We want to sell a driverless floor scrubber-dryer to shops and offices that can't staff the early cleaning shift. It should find its own way round hard floors, pick up small litter such as screws and crumbs, scrub, and leave the floor dry enough to walk on. Plan for 2,000 a year, priced in the middle of the market: cost counts, but not if it brings call-outs.

It has to turn round in a 1.2 m aisle and go into a van with two people lifting. So no more than 750 mm long, 600 wide and 850 high, and 65 kg without water. It should scrub a path of at least 320 mm and brush along the skirting on one side. It carries at least 10 L of clean water and takes the dirty water back on board; staff refill and empty it by hand during a run. We need two hours on a charge, then a full charge within 8 hours on a dock, which we'll design to suit the robot. It works at 0.8 m/s, climbs 1:12 ramps and crosses 10 mm door sills. It must never go over a stair edge, on a dry floor or a wet one. It stops when it bumps into something, and has an emergency stop on top. With a flat battery it must stay put on a ramp, yet one person must be able to wheel it away. Cleaners should change whatever wears on the floor without tools.

We build cleaning machines in our own sheet-metal shop and assemble by hand. Moulds are made outside, and we can only pay for those that 2,000 a year will carry.

**Design reasoning**

**What a shift asks of the machine**

I plan for 58 kg dry and 12 L of water: 70 kg, or 687 N. A 1:12 ramp then pulls back with 687/12 = 57 N. A stop from 0.8 m/s has to end before the first wheel reaches a stair edge. A 10 mm sill sets the clearance under everything that hangs down.

**Water above the brushes**

The first choice is a low body or an upright one. Two 10 L tanks ahead of and behind the brushes, each 336 mm wide and 236 high, would add 2 × 126 mm to a body about 650 long. That makes 900 mm, against the 750 allowed. So the tanks stand on a shelf 410 mm up, over the brushes and the axle, and the battery lies below them on the chassis. One tank with a membrane would save room, but it is hard to rinse. I keep two: a closed clean tank that stays in, and an open bucket that lifts out for the dirty water.

**Three wheels that turn on the spot**

Two hub motors with 140 mm tyres drive at the rear and one caster leads. A fourth wheel would need springing to stay on the floor; three always touch. A single steered drive wheel would need a steering motor, and one hub would have to do all the pulling. Turning about the axle's middle, the side brush sweeps the widest circle: √(396² + 184²) + 82 = 519 mm radius, or 1.04 m across.

Rated torque gives 2 × 5.5/0.07 = 157 N. On the level, rolling at 2% takes 14 N, the brushes about 23 N, and the squeegee at most 83 N if all its load rubs at 0.5. The ramp adds 57 N, which makes 177 N: above the rating, but well under the peak of 457 N. A sill under both drive wheels needs 344 N × 36 mm = 12 N m each, even with all the weight on them, against a peak of 16.

**Rollers that scrub and pick up**

Disc brushes scrub well but push litter aside. Two counter-rotating rollers, 64 mm in diameter and 360 long, throw it up between them. A ramp turns it over the rear roller into a tray of about 0.6 L. There are 18 mm between rollers and roof. A slit rubber curtain hangs in the 30 mm mouth in front. Its edge is 9 mm up: at 4 mm it would drag by 3 once the bristles have given the 7 mm at which the gauge wheels take the deck's weight. So 2 mm always stay clear, and the floor doesn't wear it.

A motor in line with each roller would take 108 mm from the scrubbing width, so the motors lie above, 85 mm up, on toothed belts. With about 78 N of deck weight and friction of 0.3, each roller needs 39 × 0.3 × 0.032 = 0.37 N m; its drive gives 0.6. The side brush reaches 16 mm past the right flank.

**Drying the wheel tracks too**

The squeegee runs behind the drive wheels. Its blades reach 236 mm each side and the tyres 230, so it wipes their tracks. It swings 4 degrees each way to follow turns. At 0.1 bar, suction on a chamber of about 472 × 30 mm pulls it down with 142 N; with its own weight that makes about 165 N. Two small casters rated at 15 kg each, or 147 N, share this; on a bump one may briefly take it all and be 12% over, so casters rated for at least 17 kg must replace them. The nuts on their stems set the bend of the blades.

**Tools that lift and float**

Deck and squeegee each hang on parallel links 100 mm long, and a self-locking 400 N actuator lifts them by 42 and 65 mm. A rigid hold would press or lift them at a ramp's ends: with the fold under the axle, the lowered squeegee's casters are 109/12 = 9 mm off the line of the wheels. The actuators' upper pins therefore run in slots that give 14 mm each way. When all is raised, the side brush hangs lowest, 12 mm up.

**Edges, people and a flat battery**

Two sensors look forward under the bumper and meet the floor 172 mm ahead of the caster. Two more look down 300 mm ahead of the drive wheels. Spring-applied brakes of 6 N m hold with 171 N, three times the pull of the ramp. They slow 70 kg at 2.4 m/s², so a stop takes 0.13 m plus 0.04 m for a delay of 50 ms. A latching lever, reached through each side hatch, frees a brake for pushing, and its switch locks the drive out.

The lidar hangs head down in a slot round the nose and sees about 245 degrees. Depth cameras look ahead and behind. The bumper slides 4.5 mm onto two switches. The stop button cuts two relays in series that feed the wheels, lifts, brushes, pump and blower.

**Steel inside, mouldings outside**

The chassis is 3 mm steel, folded in our shop, with tongued plates that locate themselves for welding. Uprights are 2 mm sheet. Parts in the wash are mostly stainless. Vacuum-formed covers need cheaper tools, but then trimming and glued-in bosses by hand; at 2,000 a year I choose moulded ABS with the bosses in it, and give bosses and ribs draft.

The clean tank is closed and hollow, so it is rotationally moulded in HDPE. The recovery tank is an injection-moulded PP bucket with 1 degree of draft and fluted walls. Its cover carries about 0.176 × 0.342 × 10,000 = 600 N of suction, so a skirt lands on the tank's flange before the gasket is crushed.

Motors, actuators, caster, brushes, sensors, computer and battery are bought.

**Wiring, building and service**

The two large boards, the computer and the wheel drive sit on one upright tray in the nose. Cables run down to a slotted rail and along the chassis, with slack at the lifts; the lid's harness crosses near its hinge. The suction hose sags beside the squeegee's links.

The frame is welded first, then come wheels, lifts, deck and squeegee, battery, uprights, the shelf with the clean tank, electronics, the lining of the lidar's slot, bumper, top deck with recovery tank and lid, and the other covers last. In use, the hatches pull off their magnets, two thumb screws free each roller, and the debris tray slides out sideways. Two hand nuts drop the squeegee, and four more open its blade holder. The side brush pulls down off its shaft.

**Check against the brief**

- Size: met. About 655 mm long with the squeegee at its rearmost, 516 wide with the side brush, 754 high with the stop button, against 750, 600 and 850.
- Mass: to be weighed. I estimate 58 kg, which leaves 7 kg for all that must still be added. The only handhold is a recess in the tail's cover, so lifting points for two people must be added to the frame.
- 1.2 m aisle: met, 1.04 m.
- Path and skirting: met, 360 mm. The strip along the skirting is brushed, not scrubbed.
- Finding its way: to be tested, once the computer has its navigation software, which the model doesn't show.
- Litter: to be tested, also whether any escapes under the curtain.
- Water: met, 12 L. The recovery tank signals full at about 11.4 L, so it can stop a run slightly early. At the pump's full 1 L/min a filling lasts 12 minutes, so dosing decides how often staff refill.
- Drying: to be tested. The squeegee keeps the body's tilt, so at the top of a ramp its blades can lift about 63/12 − 2.5 = 3 mm and leave a wet stripe. So the controller, which knows each ramp from its map, keeps the rollers up and the water off for the last half metre before the top. A pass the other way, with a halt at the top to lower the rollers, scrubs that strip.
- Two hours: met by the sum, even at full load; to be tested. 25.9 V × 45 Ah = 1166 Wh allows a mean of 583 W. I estimate 290, but the blower and both rollers at full rating already take 320, the wheels up to 120 N × 0.8 m/s = 96, or 137 at an assumed efficiency of 70%, and the side brush, pump and computer 42. Those 499 W need 2 × 499/25.9 = 38.5 Ah, so 25 Ah would fall short, and 45 leave a seventh for ageing. The pack has 63 cells of 5 Ah, 7 in series and 9 side by side. They stand 70 mm high in 5 rows of up to 13, 22 mm apart: 110 × 286 mm, in a case of 140 × 300 × 106. They weigh 63 × 0.07 = 4.4 kg; with case and protection I allow 7.
- Charging: met, 45/8 = 5.6 hours. At 5 A it would take 9, so the charging circuit carries 8 A, and the dock must supply that.
- Ramps: met on torque with the tools raised, 57 + 14 = 71 N against the rated 157. Scrubbing takes 177, so how long the hubs bear the heat must be worked out; wet grip to be tested.
- Sills: clearance met with the tools raised, though by only 2 mm under the side brush's bristles; climbing to be tested.
- Stair edges: missed on a dry floor at 0.8 m/s, and to be tested at 0.5. Going forward, the sum leaves only 1 mm, and each kilogram that must still be added makes the stop 2 mm longer. Braking also shifts weight off the drive wheels, so they need good grip. In reverse only the rear camera watches for edges. Missed on a wet floor too, where I expect about 230 mm; there the robot depends on its depth camera or must go slower. The front sensors must meet the floor well over 230 mm ahead, and two more must look down behind the squeegee. Still to be worked out are a flatter beam under the bumper's edge, how well it reads a wet floor, and a place at the tail that the squeegee leaves free. Until then the working speed is missed: the controller holds the robot to 0.5 m/s, not 0.8, and in reverse it does so for good. A wet stop then takes 190 × (0.5/0.8)² + 25 = 99 mm.
- Bumping: partly met. The bumper covers the nose up to 226 mm high; the flanks, the tail and anything higher rely on lidar and cameras. Its 4.5 mm of travel can't absorb a 0.17 m stop, so the robot must slow down before contact. Soft contact strips must go on all of these, deep enough for the slowed stop; depth and speed have to be worked out. At the tail they must reach past the squeegee, but on the right flank stay within the side brush's 16 mm.
- Emergency stop: met, on the lid; it also sets the brakes.
- Flat battery: met. If the deck was down, it drags on its bristles. With the squeegee down too, one person pushes with about 14 + 23 + 12 = 49 N on the level, or 106 up a ramp.
- No tools: met for brushes and blades. Tyres, casters and gauge wheels wear too but need tools, so the buyer must be asked whether cleaners change them. Thumb screws free the rollers. A screw in the side brush would need a key, so its hub pushes onto the shaft and a clip holds it; it comes down 22 mm, its bristles bending by 10 on the floor, and out under the bumper. Hand nuts hold the blade holder, and the end blades hang on its lugs as the long ones do, since glue would tie them to the carrier. The curtain keeps its six screws, as it stays clear of the floor.
- Cost: not costed. Parts, labour and moulds must be summed before release, to show whether 2,000 a year carry them.

The model that follows doesn't have the front sensors' longer reach, the two rear sensors, the contact strips, the lifting points or the stronger casters yet. All of them hold up its release.

design.py (build123d, millimetres) builds the pieces and their assembly, and ends with product, the parts list, where each made piece names the folder of its shop programs. Its other words: bodies: what moves as one, the first standing still; joins: how the copies of a body hold; joints: a tree, each at 0 in the pose drawn; stops: copies that meet at the end of a range; loops: pins that close a linkage; couples: gears, screws, belts and cables; followers: pushed along until they touch; rolls: how it runs on the floor; springs: their two ends; cables: drawn only; order: each copy with the way it comes from, and how far; show: about six seconds of the product at work; along: threaded on before the wire is fixed; bends: pressed aside as the other moves; carries: the load of its use; yearly: how many are made in a year; spec: the ratings, loads, sizes and flows of such a product; drives: what moves each axis; tools: tool points with their payload; harnesses: wires and cables with their ends, holds and runs, cut to length. Part 1 of 6:

FILE: design.py
"""Autonomous commercial floor scrubber, in its travelling pose. x = 0 on the drive axle, nose toward -x, left side toward -y."""

import math
from functools import cache
from typing import NamedTuple

from build123d import *


# ---------------------------------------------------------------- outside
WALL = 3
SEAM_GAP, GLUE_GAP, EDGE_DRAFT = 0.8, 0.13, 0.65
CORNER_R, ROOT_R = WALL / 2, WALL / 4  # inside corners between the mouldings' walls, and at the roots of ribs
SHUT_OFF = 3.5  # degrees that a hidden edge leans where the mould's halves shut on each other
HALF_WIDTH = 250  # at the skirt's lower edge
SIDE_LEAN = 0.9  # degrees
SKIRT_Z, BELT_Z, SLOT_FLOOR_Z, SLOT_ROOF_Z, BAND_TOP_Z = 42, 184, 226, 264, 681
SHOULDER, BAND_INSET = 6, 7  # how far the blue shoulder and the black band lie inside the flank

# Straight lines of the side view, each by two (x, z)
FRONT_SEAM = ((-307, SLOT_ROOF_Z), (-280, BAND_TOP_Z))
REAR_SEAM = ((20, BELT_Z), (10, BAND_TOP_Z))
BUMPER_SEAM = ((-252, 127), (-258, SLOT_ROOF_Z))
NOSE_LINE = ((-456, SLOT_ROOF_Z), (-410, BAND_TOP_Z))
TAIL_LINE = ((129, BELT_Z), (110, BAND_TOP_Z))
BUMPER_CORNER = ((-330, SKIRT_Z), (-330, BELT_Z))
BUMPER_LINE = ((-467, SKIRT_Z), (-465, BELT_Z))

# Bezier poles of the half plans, (back from the tip, across)
NOSE_PLAN = ((0, 0), (0, 110), (0, 210), (18, 247), (80, 248), (140, 250))
TAIL_PLAN = ((0, 0), (0, 120), (0, 215), (20, 245), (62, 248), (105, 250))

# Curves of the side view, from the seam to the tip
NOSE_EDGE = ((-285, 611), (-304, 609), (-325, 605), (-342, 598), (-357, 587), (-373, 571), (-387, 550), (-398, 525), (-405, 503), (-410, 489), (-416, 484))
NOSE_CREASE = ((-287, 578), (-315, 574), (-341, 564), (-362, 548), (-380, 527), (-396, 501), (-408, 474), (-418, 451), (-428, 441))
TAIL_EDGE = ((11, 638), (60, 642), (112, 645))
TAIL_CREASE = ((12, 607), (60, 611), (114, 614))
ARCH_FRONT = ((-52, SKIRT_Z), (-29, 46), (-7, 59), (22, 88))
ARCH_REAR = ((22, 88), (33, 101), (46, 114), (62, 125), (84, 130), (110, 131))

GRILLE_AT, GRILLE_SLOT, GRILLE_PITCH, GRILLE_SLANT = (-328, 529), (16, 2.2), (8.6, 10.7), 5
GRILLE_ROWS = (5, 6, 5, 6, 5)
POD_APEX, POD_TOP, POD_FOOT, POD_HALF, POD_BLEND = (-428, 659), (-403, 680), (-407, 635), 56, 2.5
CAMERA_PANE = (84, 18, 2)
EYE_AT, EYE_SIZE, EYE_PROUD = (150, 652), (36, 36, 7), 1.4  # side sensor windows: (y, z); wide, high, corner
EYE_BEZEL = (2, 2)  # wide, proud
LENS_Y, LENS_Z, LENS_HIGH = (50, 217), 665, 20
LENS_GATE, EYE_GATE = (70, LENS_Z + LENS_HIGH / 2 + 0.4), (EYE_AT[0] - 6, EYE_AT[1] + EYE_SIZE[1] / 2 + 0.15)  # (y, z); their openings have a notch there for the vestige
RIB_HALF, RIB_X, RIB_TOP_X, RIB_Z = 55, -475, -456, (49, 194, 234)  # raised middle of the bumper
SIGHT_HALF = 84  # so far out, the bumper's lower edge lies level with the raised middle's, for the drop sensors' beams
BUMPER_CHAMFER = (10, 5)  # all round, and more at the nose
BUMPER_STEP, BUMPER_TRAVEL, BUMPER_SWAY = 5.5, 4.5, 2  # its flanks lie inside the skirts and slide in behind them
HATCH_X, HATCH_TOP_Z, HATCH_R, HATCH_GAP = (-327, -98), 127, 10, 1.2
SLOT_WALL = ((-387, 12), (-382, 28), (-259, 243))  # half plan of the slot's back wall
SLOT_R, ROOF_RISE = 8, 0.7  # corner of the slot; draft of its roof in degrees
LIDAR_X, LIDAR_SEAT_Z, LIDAR_HEAD, LIDAR_BASE = -417, 271, ((52, 249), (42, 230)), (56, 25)  # head: (diameter, lower end) of each step
WELL_D, WELL_Z, WELL_SEAT_X = 11, 243, -275
TAB_SIZE, TAB_Z, TAB_PEG = (11, 27, 3), 660, (3, 9)  # wide, high, corner; peg diameter and offset
FLAP_X, FLAP_Z, FLAP_R = (-147, -57), 659, 5
FLAP_PIVOT, FLAP_PIN_D = (226.2, 676), 4
FLARE = ((BELT_Z - SEAM_GAP, 0), (174, 3), (165, 10), (158, 20), (153, 32))  # rear skirt: (z, further back)
LEDGE_ROUND = ((-2.1, 0), (-0.4, 0.55), (0.7, 2))  # R3 inside the ledge: (up, ahead) from the corner
# Swellings of the tail, each by two sections (x, half width, z low, z high, corner)
MID_BULGE = ((112, 112, 266, 388, 22), (131.5, 80, 293, 357, 10))
LOW_BULGE = ((112, 74, 130, 270, 10), (153, 60, 140, 246, 8))
LOW_BULGE_LEAN, BULGE_BLEND = 5.5, 2.5
COVE_RIB, COVE_RIB_Y = ((125, 182), (137, 171.5), (153, 166)), 86  # upper edge of the ribs beside the low bulge; across
GRIP_RECESS = ((122, 104, 506, 542, 12), (96, 92, 512, 532, 8))
PORT_RECESS, PORT_Y = ((134, 30, 192, 262, 14), (108, 20, 204, 250, 10)), 116
LID_Z, LID_RIM_Z, LID_TOP_Z = 684, 695, 737
LID_FOOT, LID_CROWN = (-406, 109, 237), (-338, 80, 196)  # nose, tail, half width
HEEL_X, HEEL_RISE = 60, 3  # from there the lid's lower edge rises by so many degrees, to swing clear of the rear band
HUMP_X, HUMP_HALF, HUMP_BLEND = 107, 84, (6, 12)  # the blend at each side of the hump: deep, wide
GLASS_X, GLASS_HALF, GLASS_R, GLASS_T = (-323, 62), 182, 42, 2
GLASS_PLAY, BED_RAMP = 0.4, 12  # round the glass; run of the ramp under its bed
STOP_AT, STOP_D, STOP_HIGH, PANEL_HOLE = (-279, -70), 33, 17, 22.4  # IEC 60947-5-1 hole for 22 mm buttons
START_AT, START_D = (16, 0), 50
SCREEN_X, SCREEN_VIEW = -127, (217, 136)

# Where the covers are held
BOSS_D, PILOT_D, BOSS_Y = 8, 3.5, 193
NOSE_SEATS = ((-402, 300), (-385, 450))  # (x, z) of the bosses' ends
VISOR_SEATS = ((-360, 596), (-354, 655))
TAIL_SEATS = ((83, 280), (75, 470), (71, 570))
BAND_SEATS = ((58, 650),)
APRON_SEATS, APRON_HEEL_Z = ((86, 176),), 146
GUSSET = (1.2, 1.2)  # thickness at its tip; height that it gains a millimetre toward the wall
CHASSIS_HALF, DECK_HALF = 233, 224  # outer faces of the flanges that carry the side covers
SKIRT_EARS_X, PEGS_X, FLANGE_HOLE_Z, PEG_D = (-232, -130, -4), (-196, -50), 200, 8
PANEL_EARS_X, PANEL_SCREW_Z, EAR = (-220, -32), 656, (32, 3)
MAGNETS_X, MAGNETS_Z, MAGNET = (-306, -114), (64, 116), (10, 3)
MAGNETS = [(MAGNETS_X[0], MAGNETS_Z[0]), *[(x, MAGNETS_Z[1]) for x in MAGNETS_X]]
BUMPER_LIP = ((-360, 18), (-338, 28), (-338, 54), (-306, 140), (-300, 149), (-277, 151), (-277, 205), (-256, 228))  # half plan of the rear edge of the bumper's top
CONTACT_X, CONTACT_Y, CONTACT_Z, PORT_Z = 156, 30, 214, 227
BUMPER_SCREWS, BUMPER_SLEEVE = ((-352, 40), (-289, 162)), (4.5, 8, 20, 2)  # sleeve: bore, outside, flange, its thickness
GLIDES, GLIDE = ((-424, 102), (-340, 180)), (20, 0.5)
REAR_CAMERA_Z, REAR_CAMERA_FACE, REAR_CAMERA_SEAT_X, REAR_CAMERA_LUG = 325, (44, 14, 5), 118, 20
SCREEN_SCREWS, SCREEN_SEAT_Z = (200, 166), 722
HINGE_AT, HINGE_Y, HINGE_SEAT_Z = (97, 722), 40, 723
HINGE_HOLES, HINGE_LEAF_Y = (-20, -34), 15  # along x from the axis; each leaf's offset across
HINGE_PLATE_X, HINGE_PLATE_HALF, HINGE_PLATE_SCREWS = (-8, 85), 88, ((0, 35), (0, 80), (70, 80))
STAY_X, STAY_Y, STAY_PIN, STAY_SCREWS = (-5, -285), -200, 10, ((-9, -13), (9, -13))  # the lid stay's foot and head: open, it stands behind the recovery tank; a pin's height over its bracket's seat
LID_REST = (-380, 100)

# ---------------------------------------------------------------- running gear
WHEEL_D, WHEEL_Y, WHEEL_FACE_D, WHEEL_BOSS_D = 140, (185, 230), 114, 36
AXLE_Z, AXLE_D, AXLE_FLATS = WHEEL_D / 2, 16, 13
RELEASE_REACH, RELEASE_GRIP, RELEASE_TURN = 80, (6, 48), 15  # each hub brake's release lever ends just behind a hatch; grip: diameter, end from the bracket
CASTER_X, CASTER_D, CASTER_WIDE, CASTER_TRAIL = -340, 80, 28, 28
SWIVEL_X, CASTER_TOP_Z, CASTER_HOLES = CASTER_X - CASTER_TRAIL, 106, (40, 64)
BRUSH_AT, BRUSH_D, BRUSH_LIFT, BRUSH_TUFTS = (-396, 184), 164, 12, 36  # across, the tufts reach 16 past the flank

# ---------------------------------------------------------------- frame
PLATE_T, SHEET_T, THIN_T, BRACKET_T = 3, 2, 1.5, 5
EDGE_BREAK = 0.3  # on cut edges that a hand meets
CHASSIS_Z = SLOT_FLOOR_Z - WALL - GLIDE[1]
UNDER_Z = CHASSIS_Z - PLATE_T
CHASSIS_EDGE = CHASSIS_HALF - 2 * PLATE_T - 0.5
CHASSIS_PLAN = ((-437, 110), (-416, 175), (-372, 214), (-328, CHASSIS_EDGE), (28, CHASSIS_EDGE), (79.5, 206), (79.5, 166), (71, 158), (71, 120), (64, 112), (64, 64), (112, 40))
BRACKET_Y, BRACKET_HALF = 175, 42
BRACKET_SCREWS = [(x, y) for x in (-26, 26) for y in (201, 217)]
BRIDGE_HALF = (30, 60)
BEAM_X, BEAM_HALF, BEAM_DEEP, BEAM_TENON_Y = SWIVEL_X + BRIDGE_HALF[0], 220, 54, 196
BEAM_WAYS, BEAM_WAY_DEEP = ((-34, 34), (64, 120), (136, 172)), 30
BRACE_Y, BRACE_TENONS_X, BRACE_SNIPE = 52.5, (-316, -175), 5  # the snipe clears the cross member's weld
BRACE_EDGE = ((-300, 40), (-225, 18), (-155, 8))  # (x, deep): the deck's link pins are drawn out under it
CABLE_WAY, CABLE_WAY_AT, SENSOR_WAY_D, TRIM_T = (56, 80, 14), (-268, 100), 28, 1.5  # clear inside their grommets
LID_WAY, LID_WAY_AT = (60, 28, 12), (-50, -160)
TENON, MORTISE_PLAY = 16, 0.4  # the tongues that locate welded plates
POST_Y, POST_HALF = 22, 22
UPRIGHT_Y, FOOT_Y, FLANGE_END_Y = 175, 190, 202
FRONT_LEG, REAR_LEG = (-266, -218), (34, 76)
FEET_X = (-256, -228, 47, 67)
TOP_SCREWS_X = (-245, 28)
TOP_Z = 680
TOP_PLAN = ((-395, 70), (-388, 135), (-370, 184), (-338, 213), (-300, 219.5), (20, 219.5), (56, 210), (69, 196), (69, 140))
SHELF_Z, SHELF_X, SHELF_SCREW_Z, SHELF_SCREWS_X = 410, (-274, 90), 396, (-260, -230, 30, 60)
TRAY_X, TRAY_Z, TRAY_SCREWS = -282, (345, 668), ((-295, 362), (-295, 644))
CLINCH_HOLE = {3: 4.2, 4: 5.4, 5: 6.4, 6: 8.7}

# ---------------------------------------------------------------- lifts
LINK_L, LINK_HALF, LINK_EYE_R, LINK_SPACING = 100, 32.5, 9, 36
CHEEK_Y, CHEEK_R, PIN_D, PIN_HOLE, BUSH_D = 34, 12, 8, 8.3, 10
DECK_PIN_Z, SADDLE_PIN_Z = 31, 24  # the lower pin over the foot of the deck's and of the squeegee's saddle: both actuators are shut when raised
ACTUATOR_TOP_Z, ACTUATOR_SHUT = 373, 180
DECK_LIFT, SQUEEGEE_LIFT = 42, 65
DECK_RAISED, SQUEEGEE_RAISED = 14, 26  # degrees of the links above level
FLOAT, BRUSH_OVERRUN = 28, 3  # an actuator runs on by half its slot, so that its load lies on the floor by its own weight; the side brush runs on to bend its bristles

# ---------------------------------------------------------------- brush deck
BAY_X, ROLLER_D, ROLLER_PITCH, ROLLER_HALF = -213, 64, 68, 180
ROLLER_Z = DECK_LIFT + ROLLER_D / 2
DRIVEN_X = {-1: BAY_X + ROLLER_PITCH / 2, 1: BAY_X - ROLLER_PITCH / 2}  # the roller that each side drives
HOOD_X, HOOD_Z, HOOD_HALF, HOOD_LOW_Z, LEDGE_X = (-288, -98), 126, 184, 56, -131
# Litter passes under a rubber curtain, rises between the rollers, and is turned by a ramp over the rear roller into the tray
MOUTH_Z, RAMP_X, RAMP_SLOPE, RAMP_LEGS = 72, BAY_X + 13, 40, (29, 16)
CURTAIN_Z, CURTAIN_T, CURTAIN_SLIT, CURTAIN_SLITS_Y = (DECK_LIFT + 9, 90), 1.5, (2, 20), range(-150, 151, 30)  # clear of the floor even on worn bristles; slit: wide, high
CURTAIN_SCREW_Z, CURTAIN_SCREWS_Y, CURTAIN_HOLE_D, CURTAIN_STRIP_WIDE = 82, range(-165, 166, 66), 4.8, 16
END_DROP = 20  # of the end plates and idler plates, under the rollers' axes
GAUGE_D, GAUGE_WIDE, GAUGE_Y, GAUGE_OUT, GAUGE_STUDS = 30, 12, 140, 21, ((-17, 14), (17, 14))
BRISTLE_WEAR = 7  # bend and wear at which the gauge wheels take the deck's weight
GAUGE_Z = DECK_LIFT + BRISTLE_WEAR + GAUGE_D / 2
END_Y = HOOD_HALF + PLATE_T
HOOD_SCREW_Z, HOOD_SCREWS_X = HOOD_Z + 13, {-1: (-258, -216, -120), 1: (-212, -170, -120)}
HOOD_TABS_X, HOOD_TONGUE_X = {-1: ((-270, -208), (-134, -106)), 1: ((-220, -106),)}, {-1: (-206, -136), 1: (-283, -222)}  # under each motor the roof runs on flat
IDLER_SCREWS = ((-25, 31.5), (25, 31.5))
PULLEY_TEETH, BELT_PITCH, BELT_LONG, BELT_WIDE = 20, 5, 270, 9  # HTD 270-5M-9
PULLEY_D = PULLEY_TEETH * BELT_PITCH / math.pi - 1.14
MOTOR_RISE = (BELT_LONG - PULLEY_TEETH * BELT_PITCH) / 2
MOTOR_Z, MOTOR_SCREWS = ROLLER_Z + MOTOR_RISE, [(21, 0), (0, 21), (-21, 0), (0, -21)]  # clear of both runs of the belt
BEARING, BEARING_FIT = (10, 26, 8), 0.01  # 6000, on an m5 seat
MOTOR_D, MOTOR_LONG = 52, 108
HOUSING_D, HOUSING_FLANGE, HOUSING_LONG, HOUSING_MOUTH, HOUSING_FLAT = 32, (47, 4), 18.1, 22, 18
HOUSING_SCREWS = [(19.5 * math.sin(a), 19.5 * math.cos(a)) for a in (0, 2 * math.pi / 3, 4 * math.pi / 3)]
STUB_HEX, STUB_LONG, SHAFT_FLAT = (12, 24), 33, (4, 12)  # the flat for a pulley's screw: from the axis, long
IDLER_STUB = ((12, 8), (8, 8))  # shoulder and journal: diameter, length
GUARD_HALF, GUARD_DEEP, GUARD_SCREWS = 28, 38, ((0, MOTOR_RISE + 34), (34, MOTOR_RISE - 16))
BIN_X, BIN_Z, BIN_HALF = (-142, HOOD_X[1] - 3), (HOOD_LOW_Z + SHEET_T, 103), END_Y + 14
BIN_PLAY, BIN_TAB, BIN_TONGUE = (1, 0.4), 26, (12, 22, 1.5)  # play at each side and at top and bottom; tongue: wide, long, slit
SPRAY_D, SPRAY_BEND, SPRAY_Y, SPRAY_INLET = 8, 16, (-172, 172), (-130, 156)
SPRAY_X, SPRAY_Z, JETS_Y = HOOD_X[0] + SHEET_T + SPRAY_D / 2, 102, range(-140, 141, 40)

# ---------------------------------------------------------------- squeegee
SQUEEGEE_X, SQUEEGEE_R, SQUEEGEE_DEEP, SQUEEGEE_HALF, SQUEEGEE_Z = 167, 790, 42, 243, (82, 128)
ARC_X = SQUEEGEE_X - SQUEEGEE_R
BLADE_T, BLADE_HALF, BLADE_NOTCH = 3, 236, (5, 7, 3)  # notch: wide, high, degrees apart
BLADE_R = {"rear": SQUEEGEE_R - WALL - BLADE_T, "front": SQUEEGEE_R - SQUEEGEE_DEEP + WALL}
END_BLADE_WIDE = 36
BLADE_LUG, LUG_GAP, LUG_ANGLES = (12, 3), 0.7, range(-15, 16, 5)  # wide, high; gap to the carrier. The blades hang on these
HAND_NUT_Y, HAND_NUT_AHEAD, CARRIER_SCREWS_Y = 76, 7, (130, 200)  # the hand nuts stand ahead of the carrier's middle, to pass the rear skirt
# Two small stem casters carry the squeegee's weight and suction. The nuts on their stems level it and set how far the blades bend
SUPPORT_AT, SUPPORT_D, SUPPORT_WIDE, SUPPORT_TRAIL, SUPPORT_HIGH, SUPPORT_STEM, BLADE_BEND = (91, 92), 25, 10, 10, 36, (8, 38), 2.5
SUPPORT_Z = SQUEEGEE_LIFT + BLADE_BEND
ELBOW_NOTCH = (44, 148, 8)  # in the rear skirt, where the suction elbow swings out: half width, top, corner
SADDLE_X, SWING_X, BUFFER_X, BUFFER_D, SWING = 80, 106, 78, 14, 4
SWING_STOP_X, SWING_STOP_D, SWING_STOP_PLAY = 49, 10, 1  # the head of an ISO 4762 M6 screw ends the swing in a slot of the saddle, short of the tyres
SWING_BUSH, SWING_SLEEVE = (10.2, 14, 32, 2), (6.6, 10, 22, 2)  # bore, outside, flange, its thickness
PLATE_Z = SQUEEGEE_Z[1] + PLATE_T
PIPE_D, PIPE_WALL, ELBOW_X, ELBOW_R, ELBOW_LEG, ELBOW_TURN = 28, 1.5, 141, 28, 22, 122
RISER_AT, RISER_Z, RISER_BEND = (-160, 105), (HOOD_Z + 54, SHELF_Z + 5), 56
RISER_LEG, RISER_DIP = 100, 25  # its foot slopes down behind the deck, so that the hose spans about as far with the squeegee up or down
HOSE_SAG = ((30, 104, 141), (-1, 0.2, -0.55))  # a point of the suction hose's slack, and its way there
HOSE_CUFF, HOSE_CLIP_WIDE = (33, 20), 9  # outside, long

# ---------------------------------------------------------------- water and air
TANK, TANK_R, TANK_WALL, TANK_Z = (172, 336, 236), 14, 4, SHELF_Z + 4
TANK_GROOVE = (21, 9, 176)  # radius, deep, apart
HOOP_D, HOOP_THREAD, HOOP_END_Z = 6, 20, SHELF_Z - 14  # two rod hoops lie in the grooves and draw the clean tank down on its feet
TANKS_X = {"recovery": -183, "clean": -4}
NECK_SHIFT, NECK_D, NECK_MOUTH = -20, 100, 84
GASKET, GASKET_T, GASKET_SQUEEZE = (82, 105), 12, 4
NECK_X, NECK_Z = TANKS_X["clean"] + NECK_SHIFT, TOP_Z - GASKET_T + GASKET_SQUEEZE
FITTING_HOLE, FITTING_D, VENT_D, VENT_AT = 22, 16, 8, (36, 110)
OUTLET_AT, LOW_LEVEL = (42, 112), (-50, 446)
# The water comes down on the right, away from the battery's plug and the main switch, to a strainer under the chassis that is reached from behind
STRAINER_AT, STRAINER_D, CROSS_HOSE_AT = (53, 136), 36, (53, UNDER_Z - 12)  # (x, z) of the hose from there to the pump
# The fill well is a funnel over the clean tank's neck, with an overflow to the floor
FILL_X, FILL_Y, FILL_HIGH, FILL_R, FILL_WALL = (-82, 30), (-100, 192), 20, 24, 2.5
FILL_SCREWS, THROAT = ((-50, -108, 90), (38, -82, 180), (38, 82, 180), (-50, 200, 270)), (NECK_MOUTH - 1, 14)  # (x, y, way of the lug); outside, long
OVERFLOW_AT, OVERFLOW, OVERFLOW_LIP, SPILL_AT = (-16, 180), (15, 20), 3, (-135, 198)  # spigot: outside, long
# The recovery tank is an open bucket that lifts out; both air ways are chimneys moulded in its floor
BUCKET, BUCKET_R, BUCKET_WALL, BUCKET_DRAFT = (176, 342), (24, 12), 3, 1.05  # at its rim; the front corners are rounder, so that it goes in one way only
BUCKET_Z = (SHELF_Z + GASKET_T - GASKET_SQUEEZE, 692)
BUCKET_FLANGE, BUCKET_GRIP, BUCKET_RIBS_Y, BUCKET_PLAY = (7, 686), (64, 19), (-135, -38, 38, 135), 1  # flange: wide, underside; grip: long, wide
FLUTE, FLUTE_TOP_Z, FLUTES_X, FLUTES_Y = (22, 10, 6), 668, (-47, 47), (-84, 0, 84)  # wide, deep, corner
CHIMNEY_Z, CHIMNEY_WALL, INLET_D, FULL_Z = 672, 2.4, 31, 652
FINGER_ROOM = 22  # beside each grip
BUCKET_SPRUE, SPRUE_RELIEF = 4.2, 10  # the sprue's stub, and the hole in the shelf that clears it
COVER_WALL, COVER_SPIGOT, COVER_RIBS_Y, HOOK = 2.5, 18, (-122, -28, 28, 122), (24, 2, 0.8)  # hook: wide, thick, barb
COVER_SKIRT, COVER_TRAVEL, HOOK_ROOM = (4.2, 6), 0.5, 8  # the skirt's faces, from the rim's outline; its gap over the flange; its gap beside each hook
PORT_SEAL, CUFF_SOCKET, MUFFLER_SEAL = (27, 54), (32, 14), (30, 48, 12)
BLOWER_AT, BLOWER_Z, BLOWER_LUG = (-202, -95), 394, 48
SCOOP_X, SCOOP_HALF, SCOOP_DEEP = (-22, 36), 27, 30  # under the blower's outlet, from its axis
PUMP_AT, PUMP_SCREWS = (-10, -112), [(i * 30, j * 27) for i in (-1, 1) for j in (-1, 1)]

# ---------------------------------------------------------------- electrics
BATTERY_X, BATTERY_HALF, BATTERY_HIGH, STRAP_Y, STRAP_FOOT = (-128, 12), 150, 106, 62, 14
BOARD_T, STANDOFF = 1.6, 8
BOARD_X = TRAY_X + SHEET_T - STANDOFF
BOARDS = {"Power board": ((120, 116), (-102, 448)), "Controller board": ((190, 116), (66, 448))}  # size, (y, z) of the middle
BOARD_HOLE_IN = 5
TAIL_BOARD, TAIL_TAB_X, TAIL_HOLES_Y, TAIL_BOARD_Z, TAIL_PLUG_Y = (280, 20), 74, (-120, 0, 120), 665, -84
DRIVE_AT, DRIVE_SIZE, COMPUTER_AT, COMPUTER_SIZE = (-82, 586), (150, 70, 32), (100, 586), (110, 100, 40)
SOUND_HOLES = ((-20, -20), (20, 20))
EYE_SCREWS_X = (-341, -327)
UNIT_FOOT = 3.6  # flanges of the drop sensors, the pump and the gauge wheels
# Two drop sensors look out under the bumper's edge, 172 ahead of the caster; one looks down on each wheel's track, 300 ahead of the wheel. On a dry floor a stop from 0.8 m/s takes 171, with 50 ms of delay
NOSE_BRACKET_X, NOSE_BRACKET_Y, NOSE_BRACKET_HALF, NOSE_KNEE_Z, NOSE_STUD_X = (-434, -408), 66, 22, 78, -418
CLIFF_TILT, CLIFF_STUDS, WHEEL_CLIFF_AT = 53, (-16, 16), (-300, 208)
SWITCH_Z, SWITCH_NOSE, BUMPER_SPRING = 165, (12, 8), (0.8, 10, 7, 28)  # nose: thread, long; spring: wire, outside, coils, free length
BATTERY_PAD, PAD_GAP = (120, 24, 3), 2
LIDAR_HOLES = [(i * 20, j * 20) for i in (-1, 1) for j in (-1, 1)]
ARM_SCREW_Y, LIDAR_FOOT_Z, CAMERA_FOOT_Z, CAMERA, CAMERA_HOLES = 17, 360, 636, (90, 25, 25), 45
SLIDE_Y, SLIDE_SEAT_Y, SLIDE_Z, CARRIAGE_Z, BRUSH_SEAT_Z = (60, 82, 90), 74, (116, 214), 172, 72
BRUSH_MOTOR_HOLES = [(15.5 * math.cos(a), 15.5 * math.sin(a)) for a in (0, 2 * math.pi / 3, 4 * math.pi / 3)]
HINGE_BRIDGE_X, HINGE_FOOT_X, LID_OPEN = (32, 58, 84), 50, 85
# Bridges between two slots, for cable ties: where, and along which axis the cable runs
CHASSIS_TIES = {"battery": (-215, -44, 0), "lifts": (-215, 46, 0), "cross": (-80, -20, 90), "Left wheel": (-170, -152, 0), "Right wheel": (-170, -118, 0), "pump": (-175, -84, 0),
                 "side brush": (-268, 156, 0), "drop sensors": (-346, 0, 0), "wheel drop": (-264, -6, 90)}
RAIL_X, RAIL_Z, RAIL_HALF, RAIL_SCREWS = -352, 340, 12, ((-338, 340),)
RAIL_TIES = {name: (y, RAIL_Z, 90) for name, y in (("side brush", 136), ("front roller", 110), ("lidar", 86), ("lifts", 62), ("drop sensors", 12), ("wheel drop", 38), ("pump", -46), ("battery", -76), ("blower", -98), ("Right wheel", -120), ("Left wheel", -144))}
SHELF_TIES = {"battery front": (-75, -40, 0), "battery": (20, -40, 0), "lifts": (-20, 30, 0)}
TRAY_TIES = {"left sensor": (-50, 526, 0)}
TOP_TIES = {"hinge": (8, -160, 0), "middle": (-132, -209, 0), "flank": (-236, -209, 0), "front": (-312, -128, 90), "rear": (10, -118, 0)}
UPRIGHT_TIES = {"post": (-236, 419, 0), "upper": (-231, 530, 90)}
NOSE_TIES = {"drop sensor": (0, NOSE_KNEE_Z + 34, 90)}
LID_TIES = ((-60, -125), (25, -100), (-215, -125))
# Sockets in the faces of the two cased units: across, up, wide, high, plug
DRIVE_SOCKETS = {"supply": (46, -22, 15.8, 7.6, "XT60"), "left phases": (22, -22, 12.4, 6.2, "MR30"), "right phases": (-2, -22, 12.4, 6.2, "MR30"), "can": (-44, -22, 10.6, 6.4, "JST XH 3"),
                 "left encoder": (22, -2, 16.6, 7.6, "Micro-Fit 2x5"), "right encoder": (-2, -2, 16.6, 7.6, "Micro-Fit 2x5")}
COMPUTER_SOCKETS = {"lidar": (-24, -38, 12.6, 5.2, "USB-A"), "can": (2, -38, 10.6, 6.4, "JST XH 3"), "supply": (26, -38, 6, 6, "barrel"), "camera": (-24, -17, 12.6, 5.2, "USB-A"), "display": (22, -17, 12.6, 5.2, "USB-A"),
                    "rear camera": (-1, -17, 12.6, 5.2, "USB-A")}


# ================================================================ shapes that many pieces share
LOW = (Align.CENTER, Align.CENTER, Align.MIN)
HIGH = (Align.CENTER, Align.CENTER, Align.MAX)
X, Y, Z = Vector(1, 0, 0), Vector(0, 1, 0), Vector(0, 0, 1)
SIDES = (-1, 1)


def tan(degrees):
    return math.tan(math.radians(degrees))


def line_x(line, z):
    (x0, z0), (x1, z1) = line
    return x0 + (x1 - x0) * (z - z0) / (z1 - z0)


def flank(z):
    """Half the body's width at a height."""
    return HALF_WIDTH - (z - SKIRT_Z) * tan(SIDE_LEAN)


def both_sides(half):
    """A plan from its right half."""
    return [(x, -y) for x, y in reversed(half)] + list(half)


def facing(at, way):
    """The place at a point whose z axis points that way."""
    way = Vector(way).normalized()
    return Plane(Vector(at), x_dir=X if abs(way.X) < 1e-6 else Y if abs(way.Y) < 1e-6 else Z, z_dir=way).location


def prism(plane, corners, start, end, radii=()):
    """A polygon on a plane, drawn from start to end along its normal. radii: (corner number, radius)."""
    with BuildPart() as solid:
        with BuildSketch(plane.offset(start)) as outline:
            Polygon(*corners, align=None)
            for k, r in radii:
                fillet(outline.vertices().sort_by_distance((*corners[k], 0))[0], r)
        extrude(amount=end - start, dir=plane.z_dir)
    return solid.part


def block(xs, ys, zs):
    (x0, x1), (y0, y1), (z0, z1) = sorted(xs), sorted(ys), sorted(zs)
    return Solid.make_box(x1 - x0, y1 - y0, z1 - z0, Plane((x0, y0, z0)))


def rod(at, way, d, length, draft=0):
    """A round bar from a point; with draft it widens on its way."""
    plane = Plane(facing(at, way))
    return Solid.make_cone(d / 2, d / 2 + length * tan(draft), length, plane) if draft else Solid.make_cylinder(d / 2, length, plane)


def turned(*profile):
    """A solid of revolution about z, from (radius, z)."""
    with BuildPart() as solid:
        with BuildSketch(Plane.XZ):
            Polygon(*profile, align=None)
        revolve(axis=Axis.Z)
    return solid.part


def tapered(*sections):
    """A ruled loft through rounded rectangles (plane, centre, wide, high, corner). Four corner radii run counterclockwise from the lower left."""
    with BuildPart() as solid:
        for plane, centre, wide, high, corner in sections:
            with BuildSketch(plane) as outline, Locations(centre):
                if isinstance(corner, tuple):
                    Rectangle(wide, high)
                    for (i, j), r in zip(((-1, -1), (1, -1), (1, 1), (-1, 1)), corner):
                        fillet(outline.vertices().sort_by_distance((centre[0] + i * wide / 2, centre[1] + j * high / 2, 0))[0], r)
                else:
                    RectangleRounded(wide, high, corner) if corner > 0 else Rectangle(wide, high)
        loft(ruled=True)
    return solid.part


def rounded_end(solid, way, radius):
    """The solid with a radius round the face that lies furthest along a way."""
    with BuildPart() as rounded:
        add(solid)
        fillet(rounded.faces().sort_by(Axis((0, 0, 0), way))[-1].edges(), radius)
    return rounded.part


def root_blend(solid, root, radius):
    """A round that lies in one inside corner of a solid, and ends where that edge does."""
    walls, sections = solid.faces().sort_by_distance(root @ 0.5)[:2], []
    for at in [root @ (k / 8) for k in range(9)]:
        a, b = [wall.normal_at(at) for wall in walls]
        centre = at + (a + b) * (0.96 * radius / (1 + a.dot(b)))
        arc = [centre - way.normalized() * radius for way in (a, a + b, b)]
        sections.append(Wire([Edge.make_three_point_arc(*arc), *Wire.make_polygon([arc[2], at - (a + b) / 2, arc[0]], close=False).edges()]))
    return Solid.make_loft(sections)


def drill(points, way, d, depth):
    """Takes holes out of the piece that is being built, each from a point along a way."""
    add([rod(at, way, d, depth) for at in points], mode=Mode.SUBTRACT)


def folded(plane, path, thick, start, end):
    """Sheet folded along a path with an inner radius of one thickness; the metal lies left of the path."""
    points = [Vector(*p) for p in path]
    normals = [Z.cross(b - a).normalized() for a, b in zip(points, points[1:])]
    pairs = list(zip(normals[:1] + normals, normals + normals[-1:]))
    left = [tuple(p + (a + b) * (thick / (1 + a.dot(b))))[:2] for p, (a, b) in zip(points, pairs)]
    radii = []
    for k, (a, b) in list(enumerate(pairs))[1:-1]:
        outside = a.cross(b).Z > 0
        radii += [(k, thick * (1 + outside)), (2 * len(path) - 1 - k, thick * (2 - outside))]
    return prism(plane, [*path, *left[::-1]], start, end, radii)


def window(plane, us, vs, start, end, r=5):
    """Takes an opening with round corners out of the piece that is being built."""
    add(prism(plane, [(us[0], vs[0]), (us[1], vs[0]), (us[1], vs[1]), (us[0], vs[1])], start, end, [(k, r) for k in range(4) if r]), mode=Mode.SUBTRACT)


def mirrored(piece):
    with BuildPart() as other:
        add(piece.mirror(Plane.XZ))
    return other.part


# ================================================================ the skin
class End(NamedTuple):
    """A rounded end of the body: its plan is stretched between the seam and the tip at each height."""
    plan: tuple
    seam: tuple
    tip: tuple
    way: int


NOSE = End(NOSE_PLAN, FRONT_SEAM, NOSE_LINE, -1)
TAIL = End(TAIL_PLAN, REAR_SEAM, TAIL_LINE, 1)
PROW = End(NOSE_PLAN, BUMPER_CORNER, BUMPER_LINE, -1)


@cache
def stations(plan, count=24):
    """Even steps round an end, from the left seam to the right: share of the reach, share of the width, outward normal."""
    curve, (deep, wide) = Edge.make_bezier(*plan), plan[-1]
    spots = [(curve.position_at(k / count), curve.tangent_at(k / count)) for k in range(count)]
    half = [(1 - p.X / deep, p.Y / wide, t.Y, t.X) for p, t in spots] + [(0, 1, 0, 1)]
    return [(f, -g, nx, -ny) for f, g, nx, ny in half[:0:-1]] + half


@cache
def sampled(curve):
    spline = Edge.make_spline([Vector(*p) for p in curve])
    return [tuple(spline.position_at(k / 300))[:2] for k in range(301)]


@cache
def rail(end, height, inset=0, push=0, half=None):
    """A line round an end, at a height or along a curve of the side view, inset from the skin; push moves its tip outward."""
    points = []
    for f, g, nx, ny in stations(end.plan):
        def x_at(z):
            return line_x(end.seam, z) * (1 - f) + (line_x(end.tip, z) + end.way * push) * f

        z = height
        if isinstance(height, tuple):
            gaps = [(end.way * (x_at(h) - x), h) for x, h in sampled(height)]
            crossings = [h0 + (h1 - h0) * a / (a - b) for (a, h0), (b, h1) in zip(gaps, gaps[1:]) if a > 0 >= b]
            z = height[0][1] if f == 0 else crossings[0] if crossings else height[-1][1]
        points.append(Vector(x_at(z) - end.way * nx * inset, (half or flank(z)) * g - ny * inset, z))
    return Edge.make_spline(points, parameters=list(range(len(points))))


def raised(curve, by):
    return tuple((x, z + by) for x, z in curve)


def strake(*rails):
    """A wall round an end, bounded by rails in turn; a list of rails is one smooth face."""
    runs = [r if isinstance(r, list) else [r] for r in rails]
    faces = [Face.make_surface_from_curves(a[-1], b[0]) for a, b in zip(runs, runs[1:] + runs[:1]) if a[-1] is not b[0]]
    faces += [Shell.make_loft([Wire([r]) for r in run]).face() for run in runs if len(run) > 1]
    for side in SIDES:
        rim = [e for face in faces for e in face.edges() if min(side * v.Y for v in e.vertices()) > 0]
        faces.append(Face(Wire(rim)))
    return Solid(Shell(faces)).fix()


def filled(rails, back):
    """All that lies inside the rails, as far as x = back."""
    wires = []
    for r in rails:
        a, b = r @ 0, r @ 1
        corners = [b, Vector(back, b.Y, b.Z), Vector(back, a.Y, a.Z), a]
        wires.append(Wire([r, *(Edge.make_line(p, q) for p, q in zip(corners, corners[1:]))]))
    return Solid.make_loft(wires, ruled=True)


@cache
def plain_body(end, inset):
    """An end without its shoulder, inset from the skin."""
    return filled([rail(end, z, inset) for z in (SKIRT_Z, LID_TOP_Z + 40)], -150)


def shouldered(end, foot, crease, edge):
    return strake(rail(end, foot), rail(end, crease), rail(end, edge, SHOULDER), rail(end, edge, SHOULDER + WALL), rail(end, crease, WALL), rail(end, foot, WALL))


def band_top(end):
    """The band's upper edge rises toward the tip, for draft."""
    return tuple((line_x(end.seam, BAND_TOP_Z) + end.way * run, BAND_TOP_Z + run * tan(EDGE_DRAFT)) for run in (0, 140))


def banded(end, edge, proud=0):
    low, out, inner = raised(edge, SEAM_GAP), BAND_INSET - proud, BAND_INSET + WALL
    return strake(rail(end, low, out), rail(end, band_top(end), out), rail(end, band_top(end), inner), rail(end, low, inner))


def on_skin(end, z, y, inset):
    """The point of an end's wall at a height and a width, and the way the wall runs there."""
    line, low, high = rail(end, z, inset), 0, 1
    for _ in range(12):
        t = (low + high) / 2
        low, high = (t, high) if (line @ t).Y < y else (low, t)
    return line @ t, line % t


def screw_bosses(end, seats, inset, gussets=False):
    """Adds a boss with its pilot hole on each side for each seat, reaching out to the wall."""
    posts, pilots = [], []
    for x, y, z in [(x, side * BOSS_Y, z) for x, z in seats for side in SIDES]:
        (at, along), (above, _) = on_skin(end, z, y, inset + WALL), on_skin(end, z + 1, y, inset + WALL)
        wall = Plane(at, z_dir=along.cross(above - at) * end.way)
        posts.append(rod((x, y, z), end.way * X, BOSS_D, 45, 0.6).split(wall.offset(1), Keep.BOTTOM))
        pilots.append(rod((x, y, z), end.way * X, PILOT_D, 45, -0.55).split(wall.offset(-0.1), Keep.BOTTOM))
        if gussets:
            web = tapered(*[(Plane.YZ.offset(x + end.way * run), (y, z), GUSSET[0] + 2 * run * tan(0.6), BOSS_D - 2 + GUSSET[1] * run, 0) for run in (1, 45)])
            posts[-1] += web.split(wall.offset(1), Keep.BOTTOM)
    add(posts)
    add(pilots, mode=Mode.SUBTRACT)


def swelling(sections, inset=0, y=0, lean=0):
    """A bulge or a recess of the tail, from its root to its face; inset shrinks it all round."""
    (x0, *root), (x1, *face) = sections
    way = math.copysign(1, x1 - x0)
    planes = [Plane.YZ.offset(x0 - way * abs(inset)), Plane((x1 - way * inset + face[2] * tan(lean), 0, 0), x_dir=Y, z_dir=(1, 0, tan(lean)))]
    return tapered(*[(plane, (y, (low + high) / 2), 2 * (half - inset * share), high - low - 2 * inset * share, r - inset * share)
                     for plane, (half, low, high, r), share in zip(planes, (root, face), (0.7, 0.7))])


def blended_bulge(sections, lean):
    return rounded_end(swelling(sections, lean=lean), X, BULGE_BLEND)


def bulge_hollow(sections, lean, wall=WALL):
    return rounded_end(swelling(sections, wall, lean=lean), X, CORNER_R)


def pod(inset):
    """The camera's wedge on the nose."""
    (ax, az), (tx, tz), (fx, fz) = POD_APEX, POD_TOP, POD_FOOT
    sections = []
    for x, half in ((ax + 1 + 1.4 * inset, POD_HALF - 3), (tx + 12 + inset, POD_HALF + 3)):
        run = x - ax - 1.4 * inset
        high, low = az + run * (tz - az) / (tx - ax), az + run * (fz - az) / (fx - ax)
        sections.append((Plane.YZ.offset(x), (0, (low + high) / 2), 2 * (half - inset), high - low, 0))
    return tapered(*sections)


def blended_pod():
    (ax, az), back = POD_APEX, POD_TOP[0] + 12
    roots = [(back, line_z(POD_APEX, end, back)) for end in (POD_FOOT, POD_TOP)]
    with BuildPart() as wedge:
        add(across([POD_APEX, *roots], [(0, POD_BLEND + 0.5)]))
        add(prism(Plane.XY, both_sides([(ax, POD_HALF - 3), (back, POD_HALF + 3)]), az - 60, az + 60), mode=Mode.INTERSECT)
        cheek_edges = [edge for k in (0, -1) for edge in wedge.faces().sort_by(Axis.Y)[k].edges()]
        fillet([edge for edge in cheek_edges if edge.center().X < back - 1], POD_BLEND)
    return wedge.part


POD_LOOK = Vector(POD_FOOT[1] - POD_APEX[1], 0, POD_APEX[0] - POD_FOOT[0]).normalized()
POD_FACE = Plane(((POD_APEX[0] + POD_FOOT[0]) / 2, 0, (POD_APEX[1] + POD_FOOT[1]) / 2), x_dir=Y, z_dir=POD_LOOK)


def eye_opening(side, gap=0):
    return tapered(*[(Plane.YZ.offset(x), (side * EYE_AT[0], EYE_AT[1]), EYE_SIZE[0] + grow, EYE_SIZE[1] + grow, EYE_SIZE[2] + grow / 2) for x, grow in ((-410, 0.45 + 2 * gap), (-370, 2 * gap - 0.45))])


def eye_bezel(side):
    wide, proud = EYE_BEZEL
    rim = tapered(*[(Plane.YZ.offset(x), (side * EYE_AT[0], EYE_AT[1]), *grown(EYE_SIZE, wide + more)) for x, more in ((-410, -0.5), (-370, 1))])
    return (rim & banded(NOSE, NOSE_EDGE, proud)) - plain_body(NOSE, BAND_INSET + WALL / 4)


def lens_opening(side, gap=0):
    middle, long = side * sum(LENS_Y) / 2, LENS_Y[1] - LENS_Y[0]
    return tapered(*[(Plane.YZ.offset(x), (middle, LENS_Z), long + grow, LENS_HIGH + grow, (LENS_HIGH + grow) / 2 - 1) for x, grow in ((50, 2 * gap - 1), (110, 2 * gap + 1))])


def gate_notches(gate, inside, outside):
    y, z = gate
    return [tapered((Plane.YZ.offset(inside), (side * y, z), 8, 1, 0), (Plane.YZ.offset(outside), (side * y, z), 8.8, 1.8, 0)) for side in SIDES]


def grille_slots(side):
    with BuildPart() as slots:
        with BuildSketch(Plane.XZ.offset(-side * HALF_WIDTH)), Locations(Location(GRILLE_AT, -GRILLE_SLANT)):
            for k, count in enumerate(GRILLE_ROWS):
                with Locations((0, (k - 2) * GRILLE_PITCH[1])), GridLocations(GRILLE_PITCH[0], 0, count, 1):
                    SlotOverall(*GRILLE_SLOT, rotation=90)
        extrude(amount=18, dir=-side * Y)
    return slots.solids()


def make_front_shell():
    with BuildPart() as shell:
        add(shouldered(NOSE, SLOT_ROOF_Z, NOSE_CREASE, NOSE_EDGE))
        screw_bosses(NOSE, NOSE_SEATS, 0)
        add([slot for side in SIDES for slot in grille_slots(side)], mode=Mode.SUBTRACT)
    return shell.part


def make_front_panel():
    with BuildPart() as panel:
        add(banded(NOSE, NOSE_EDGE))
        add(blended_pod().split(Plane.XY.offset(BAND_TOP_Z - 0.5), Keep.BOTTOM) - plain_body(NOSE, BAND_INSET + WALL / 4))
        add(pod(WALL), mode=Mode.SUBTRACT)
        with BuildSketch(POD_FACE):
            RectangleRounded(CAMERA_PANE[0] - 6, CAMERA_PANE[1] - 6, 3)
        extrude(amount=6, dir=X, both=True, mode=Mode.SUBTRACT)
        add([eye_bezel(side) for side in SIDES])
        add([eye_opening(side, GLUE_GAP) for side in SIDES], mode=Mode.SUBTRACT)
        add(gate_notches(EYE_GATE, -380, -410), mode=Mode.SUBTRACT)
        screw_bosses(NOSE, VISOR_SEATS, BAND_INSET)
    return panel.part


def make_camera_window():
    with BuildPart() as pane:
        with BuildSketch():
            RectangleRounded(*CAMERA_PANE[:2], 4)
        extrude(amount=CAMERA_PANE[2])
    return pane.part


@cache
def make_left_sensor_window():
    with BuildPart() as window:
        add(banded(NOSE, NOSE_EDGE, EYE_PROUD))
        add(eye_opening(-1), mode=Mode.INTERSECT)
    return window.part


def make_right_sensor_window():
    return mirrored(make_left_sensor_window())


TAIL_RECESSES = ((GRIP_RECESS, 0), (PORT_RECESS, -PORT_Y), (PORT_RECESS, PORT_Y))
REAR_CAMERA_HOLES = [Vector(REAR_CAMERA_SEAT_X, 0, REAR_CAMERA_Z + side * REAR_CAMERA_LUG) for side in SIDES]


def make_rear_shell():
    inside = plain_body(TAIL, WALL / 2)
    with BuildPart() as shell:
        add(shouldered(TAIL, LOW_BULGE[0][2] - 10, TAIL_CREASE, TAIL_EDGE))
        for bulge, lean in ((MID_BULGE, 0), (LOW_BULGE, LOW_BULGE_LEAN)):
            add(blended_bulge(bulge, lean) - inside)
            fillet(shell.edges(Select.NEW), CORNER_R)
            add(bulge_hollow(bulge, lean), mode=Mode.SUBTRACT)
        for recess, y in TAIL_RECESSES:
            add(rounded_end(swelling(recess, -WALL, y), -X, CORNER_R + WALL) & inside)
            fillet(shell.edges(Select.NEW), CORNER_R)
            add(rounded_end(swelling(recess, 0, y), -X, CORNER_R), mode=Mode.SUBTRACT)
        split(bisect_by=Plane.XY.offset(BELT_Z))
        seats = [Vector(CONTACT_X, side * CONTACT_Y, CONTACT_Z) for side in SIDES]  # for the charging contacts
        add([rod(at, -X, 30, WALL) for at in seats])
        add([rod(at, X, 25, WALL) for at in seats] + [rod(at - X * WALL, -X, 22, WALL) for at in seats], mode=Mode.SUBTRACT)
        drill([(100, side * CONTACT_Y, CONTACT_Z) for side in SIDES], X, 8.4, 70)
        drill([(100, -PORT_Y, PORT_Z)], X, PANEL_HOLE, 70)  # for the main switch
        face_x = MID_BULGE[1][0]  # opening and bosses for the rear camera
        add(tapered(*[(Plane.YZ.offset(x), (0, REAR_CAMERA_Z), *grown(REAR_CAMERA_FACE, 0.4)) for x in (face_x - WALL - 1, face_x + 1)]), mode=Mode.SUBTRACT)
        add([rod(at, X, BOSS_D, face_x - 2 - REAR_CAMERA_SEAT_X, 0.6) for at in REAR_CAMERA_HOLES])
        add([rod(at, X, PILOT_D, face_x - 2.2 - REAR_CAMERA_SEAT_X, -0.55) for at in REAR_CAMERA_HOLES], mode=Mode.SUBTRACT)
        screw_bosses(TAIL, TAIL_SEATS, 0, gussets=True)
    return shell.part


def make_rear_band():
    with BuildPart() as band:
        add(banded(TAIL, TAIL_EDGE))
        add([lens_opening(side, GLUE_GAP) for side in SIDES], mode=Mode.SUBTRACT)
        add(gate_notches(LENS_GATE, 80, 110), mode=Mode.SUBTRACT)
        screw_bosses(TAIL, BAND_SEATS, BAND_INSET)
    return band.part


@cache
def make_left_tail_lens():
    with BuildPart() as lens:
        add(banded(TAIL, TAIL_EDGE, 0.6))
        add(lens_opening(-1), mode=Mode.INTERSECT)
    return lens.part


def make_right_tail_lens():
    return mirrored(make_left_tail_lens())

def flare_rails(inset):
    """The rear skirt's cove, from the belt line down."""
    return [rail(TAIL, z - 0.7 * inset * (k > 0), inset, push) for k, (z, push) in enumerate(FLARE)]


def flare_lining():
    """The inside of the rear skirt, from its lower edge up: the wall, the round under the ledge, and the cove."""
    z, push = FLARE[-1][0] - 0.7 * WALL, FLARE[-1][1]
    corner = [rail(TAIL, z + up, WALL, push - ahead) for up, ahead in LEDGE_ROUND]
    return rail(TAIL, ARCH_REAR, WALL, push), corner, [corner[-1], *flare_rails(WALL)[-2::-1]]


def apron_body(inset):
    return filled([rail(TAIL, 300, inset), *flare_rails(inset), rail(TAIL, 30, inset, FLARE[-1][1])], -150)


def cove_rib(side):
    (x0, _), _, (x1, _) = COVE_RIB
    with BuildPart() as rib:
        with BuildSketch(Plane.XZ.offset(-side * COVE_RIB_Y)):
            with BuildLine():
                ThreePointArc(*COVE_RIB)
                Polyline(COVE_RIB[-1], (x1, FLARE[-1][0]), (x0, FLARE[-1][0]), COVE_RIB[0])
            make_face()
        extrude(amount=WALL, both=True)
        add(tapered(*[(Plane.YZ.offset(x), (side * COVE_RIB_Y, BELT_Z), thick, 80, 0) for x, thick in ((x0, 2.6), (x1 + 1, 2))]), mode=Mode.INTERSECT)
    return rib.part


def make_rear_skirt():
    push = FLARE[-1][1]
    with BuildPart() as skirt:
        add(strake(flare_rails(0), rail(TAIL, ARCH_REAR, 0, push), *flare_lining()))
        under_belt = block((0, 200), (-100, 100), (FLARE[-1][0] - 2, FLARE[0][0]))
        add((blended_bulge(LOW_BULGE, LOW_BULGE_LEAN) & under_belt) - apron_body(WALL / 2))
        add([root_blend(skirt.part, root, CORNER_R) & under_belt for root in skirt.edges(Select.NEW).sort_by(Axis.Z)[-2:]])
        add([cove_rib(side) - apron_body(WALL / 4) for side in SIDES])
        half, top, corner = ELBOW_NOTCH
        add(bulge_hollow(LOW_BULGE, LOW_BULGE_LEAN, WALL + 0.4).split(Plane.XY.offset(top)), mode=Mode.SUBTRACT)  # runs out in the round under the ledge
        add(tapered(*[(Plane.YZ.offset(x), (0, top - half), *grown((2 * half, 2 * half, corner), by)) for x, by in ((ELBOW_X, -0.5), (SQUEEGEE_X, 0))]), mode=Mode.SUBTRACT)
        (x, z), = APRON_SEATS
        for side in SIDES:  # a deep web under each boss bears on the chassis's tab when the ledge is trodden on
            web = tapered(*[(Plane.YZ.offset(x + run), (side * BOSS_Y, (z + APRON_HEEL_Z) / 2), 1.4 + 2 * run * tan(0.55), z - APRON_HEEL_Z + 2 * run * tan(1), 0) for run in (0, 70)])
            add(web & apron_body(WALL / 2))
        screw_bosses(TAIL, APRON_SEATS, -2)
    return skirt.part


def bumper_body(inset, foot=SKIRT_Z, back=-240):
    around, ahead = BUMPER_CHAMFER
    return filled([*[rail(PROW, z, inset, half=flank(z) - BUMPER_STEP) for z in (foot, BELT_Z)], rail(PROW, SLOT_FLOOR_Z - inset, around + 0.8 * inset, -ahead)], back)


def bumper_rib(inset):
    """The raised middle of the bumper."""
    low, knee, top = RIB_Z
    rows = ((low - 10 * inset, RIB_X, RIB_HALF + 2, RIB_TOP_X + 21), (knee, RIB_X + 1.5, RIB_HALF, RIB_TOP_X + 18), (top - inset, RIB_TOP_X - inset / 3, RIB_HALF - 4, RIB_TOP_X + 12))
    return tapered(*[(Plane.XY.offset(z), ((front + rear) / 2, 0), rear - front - 2 * inset, 2 * (half - inset), 5 - 0.6 * inset) for z, front, half, rear in rows])


def hatch_outline(gap):
    x0, x1, top = HATCH_X[0] + gap, HATCH_X[1] - gap, HATCH_TOP_Z - gap
    return [(x0, SKIRT_Z - 5), (x1, SKIRT_Z - 5), (x1, top), (x0, top)], ((2, HATCH_R - gap), (3, HATCH_R - gap))


def across(corners, radii=(), reach=HALF_WIDTH + 10):
    """A shape of the side view, drawn right through the body."""
    return prism(Plane.XZ, corners, -reach, reach, radii)


def hatch_notch(grow=0):
    """The bumper's notch for a hatch. Its front edge leans back behind the hatch."""
    (x0, x1), top = HATCH_X, HATCH_TOP_Z + grow
    front = [(x0 - grow + (z - SKIRT_Z) * tan(SHUT_OFF), z) for z in (top, SKIRT_Z - 5)]
    return across([*front, (x1, SKIRT_Z - 5), (x1, top)], [(0, HATCH_R + grow)], HALF_WIDTH + 50)


def behind_bumper():
    """All that lies behind the bumper's rear edge, which leans back behind the skirts."""
    x = line_x(BUMPER_SEAM, SLOT_FLOOR_Z) - SEAM_GAP
    return across([(x + (SLOT_FLOOR_Z - z) * tan(SHUT_OFF), z) for z in (0, 300)] + [(0, 300), (0, 0)])


def sight_relief(grow=0):
    return tapered(*[(Plane.XY.offset(z), (RIB_X, 0), 60, 2 * (SIGHT_HALF + grow + more), 0) for z, more in ((SKIRT_Z - 1, 4), (RIB_Z[0] + grow, 0))])


def make_bumper():
    """Floats on four sleeves and presses two switches. The holes' pointed ends centre it, and turn a push from the side into travel to the rear.."""
    with BuildPart() as bumper:
        add(bumper_body(0))
        add(bumper_rib(0))
        add(rounded_end(bumper_body(WALL, SKIRT_Z - 5, -230), Z, CORNER_R), mode=Mode.SUBTRACT)
        add(rounded_end(bumper_rib(WALL), Z, CORNER_R), mode=Mode.SUBTRACT)
        add(behind_bumper(), mode=Mode.SUBTRACT)
        add(hatch_notch(), mode=Mode.SUBTRACT)
        add(sight_relief(), mode=Mode.SUBTRACT)
        add(prism(Plane.XY, both_sides([*BUMPER_LIP, (-200, BUMPER_LIP[-1][1])]), 200, 240), mode=Mode.SUBTRACT)
        with BuildSketch(Plane.XY.offset(SLOT_FLOOR_Z)):
            with Locations(both_sides(BUMPER_SCREWS)):
                Polygon((0, 0), (-BUMPER_SWAY, BUMPER_SWAY), (-BUMPER_TRAVEL, BUMPER_SWAY), (-BUMPER_TRAVEL, -BUMPER_SWAY), (-BUMPER_SWAY, -BUMPER_SWAY), align=None)
            offset(amount=BUMPER_SLEEVE[1] / 2 + 0.05)
        extrude(amount=-WALL, mode=Mode.SUBTRACT)
    return bumper.part


BUMPER_SLEEVE_LONG = GLIDE[1] + WALL + 0.3
PLUNGER_OUT = round(NOSE_BRACKET_X[0] - SWITCH_NOSE[1] - on_skin(PROW, SWITCH_Z, NOSE_BRACKET_Y + BUMPER_SPRING[1] / 2, WALL)[0].X - 0.05, 1)


def make_bumper_sleeve():
    return collar(*BUMPER_SLEEVE, BUMPER_SLEEVE_LONG)


def make_bumper_spring():
    """Sits round a switch's plunger, between its nose and the bumper's wall."""
    wire, outside, *_ = BUMPER_SPRING
    return ring(outside - 2 * wire, outside, PLUNGER_OUT)
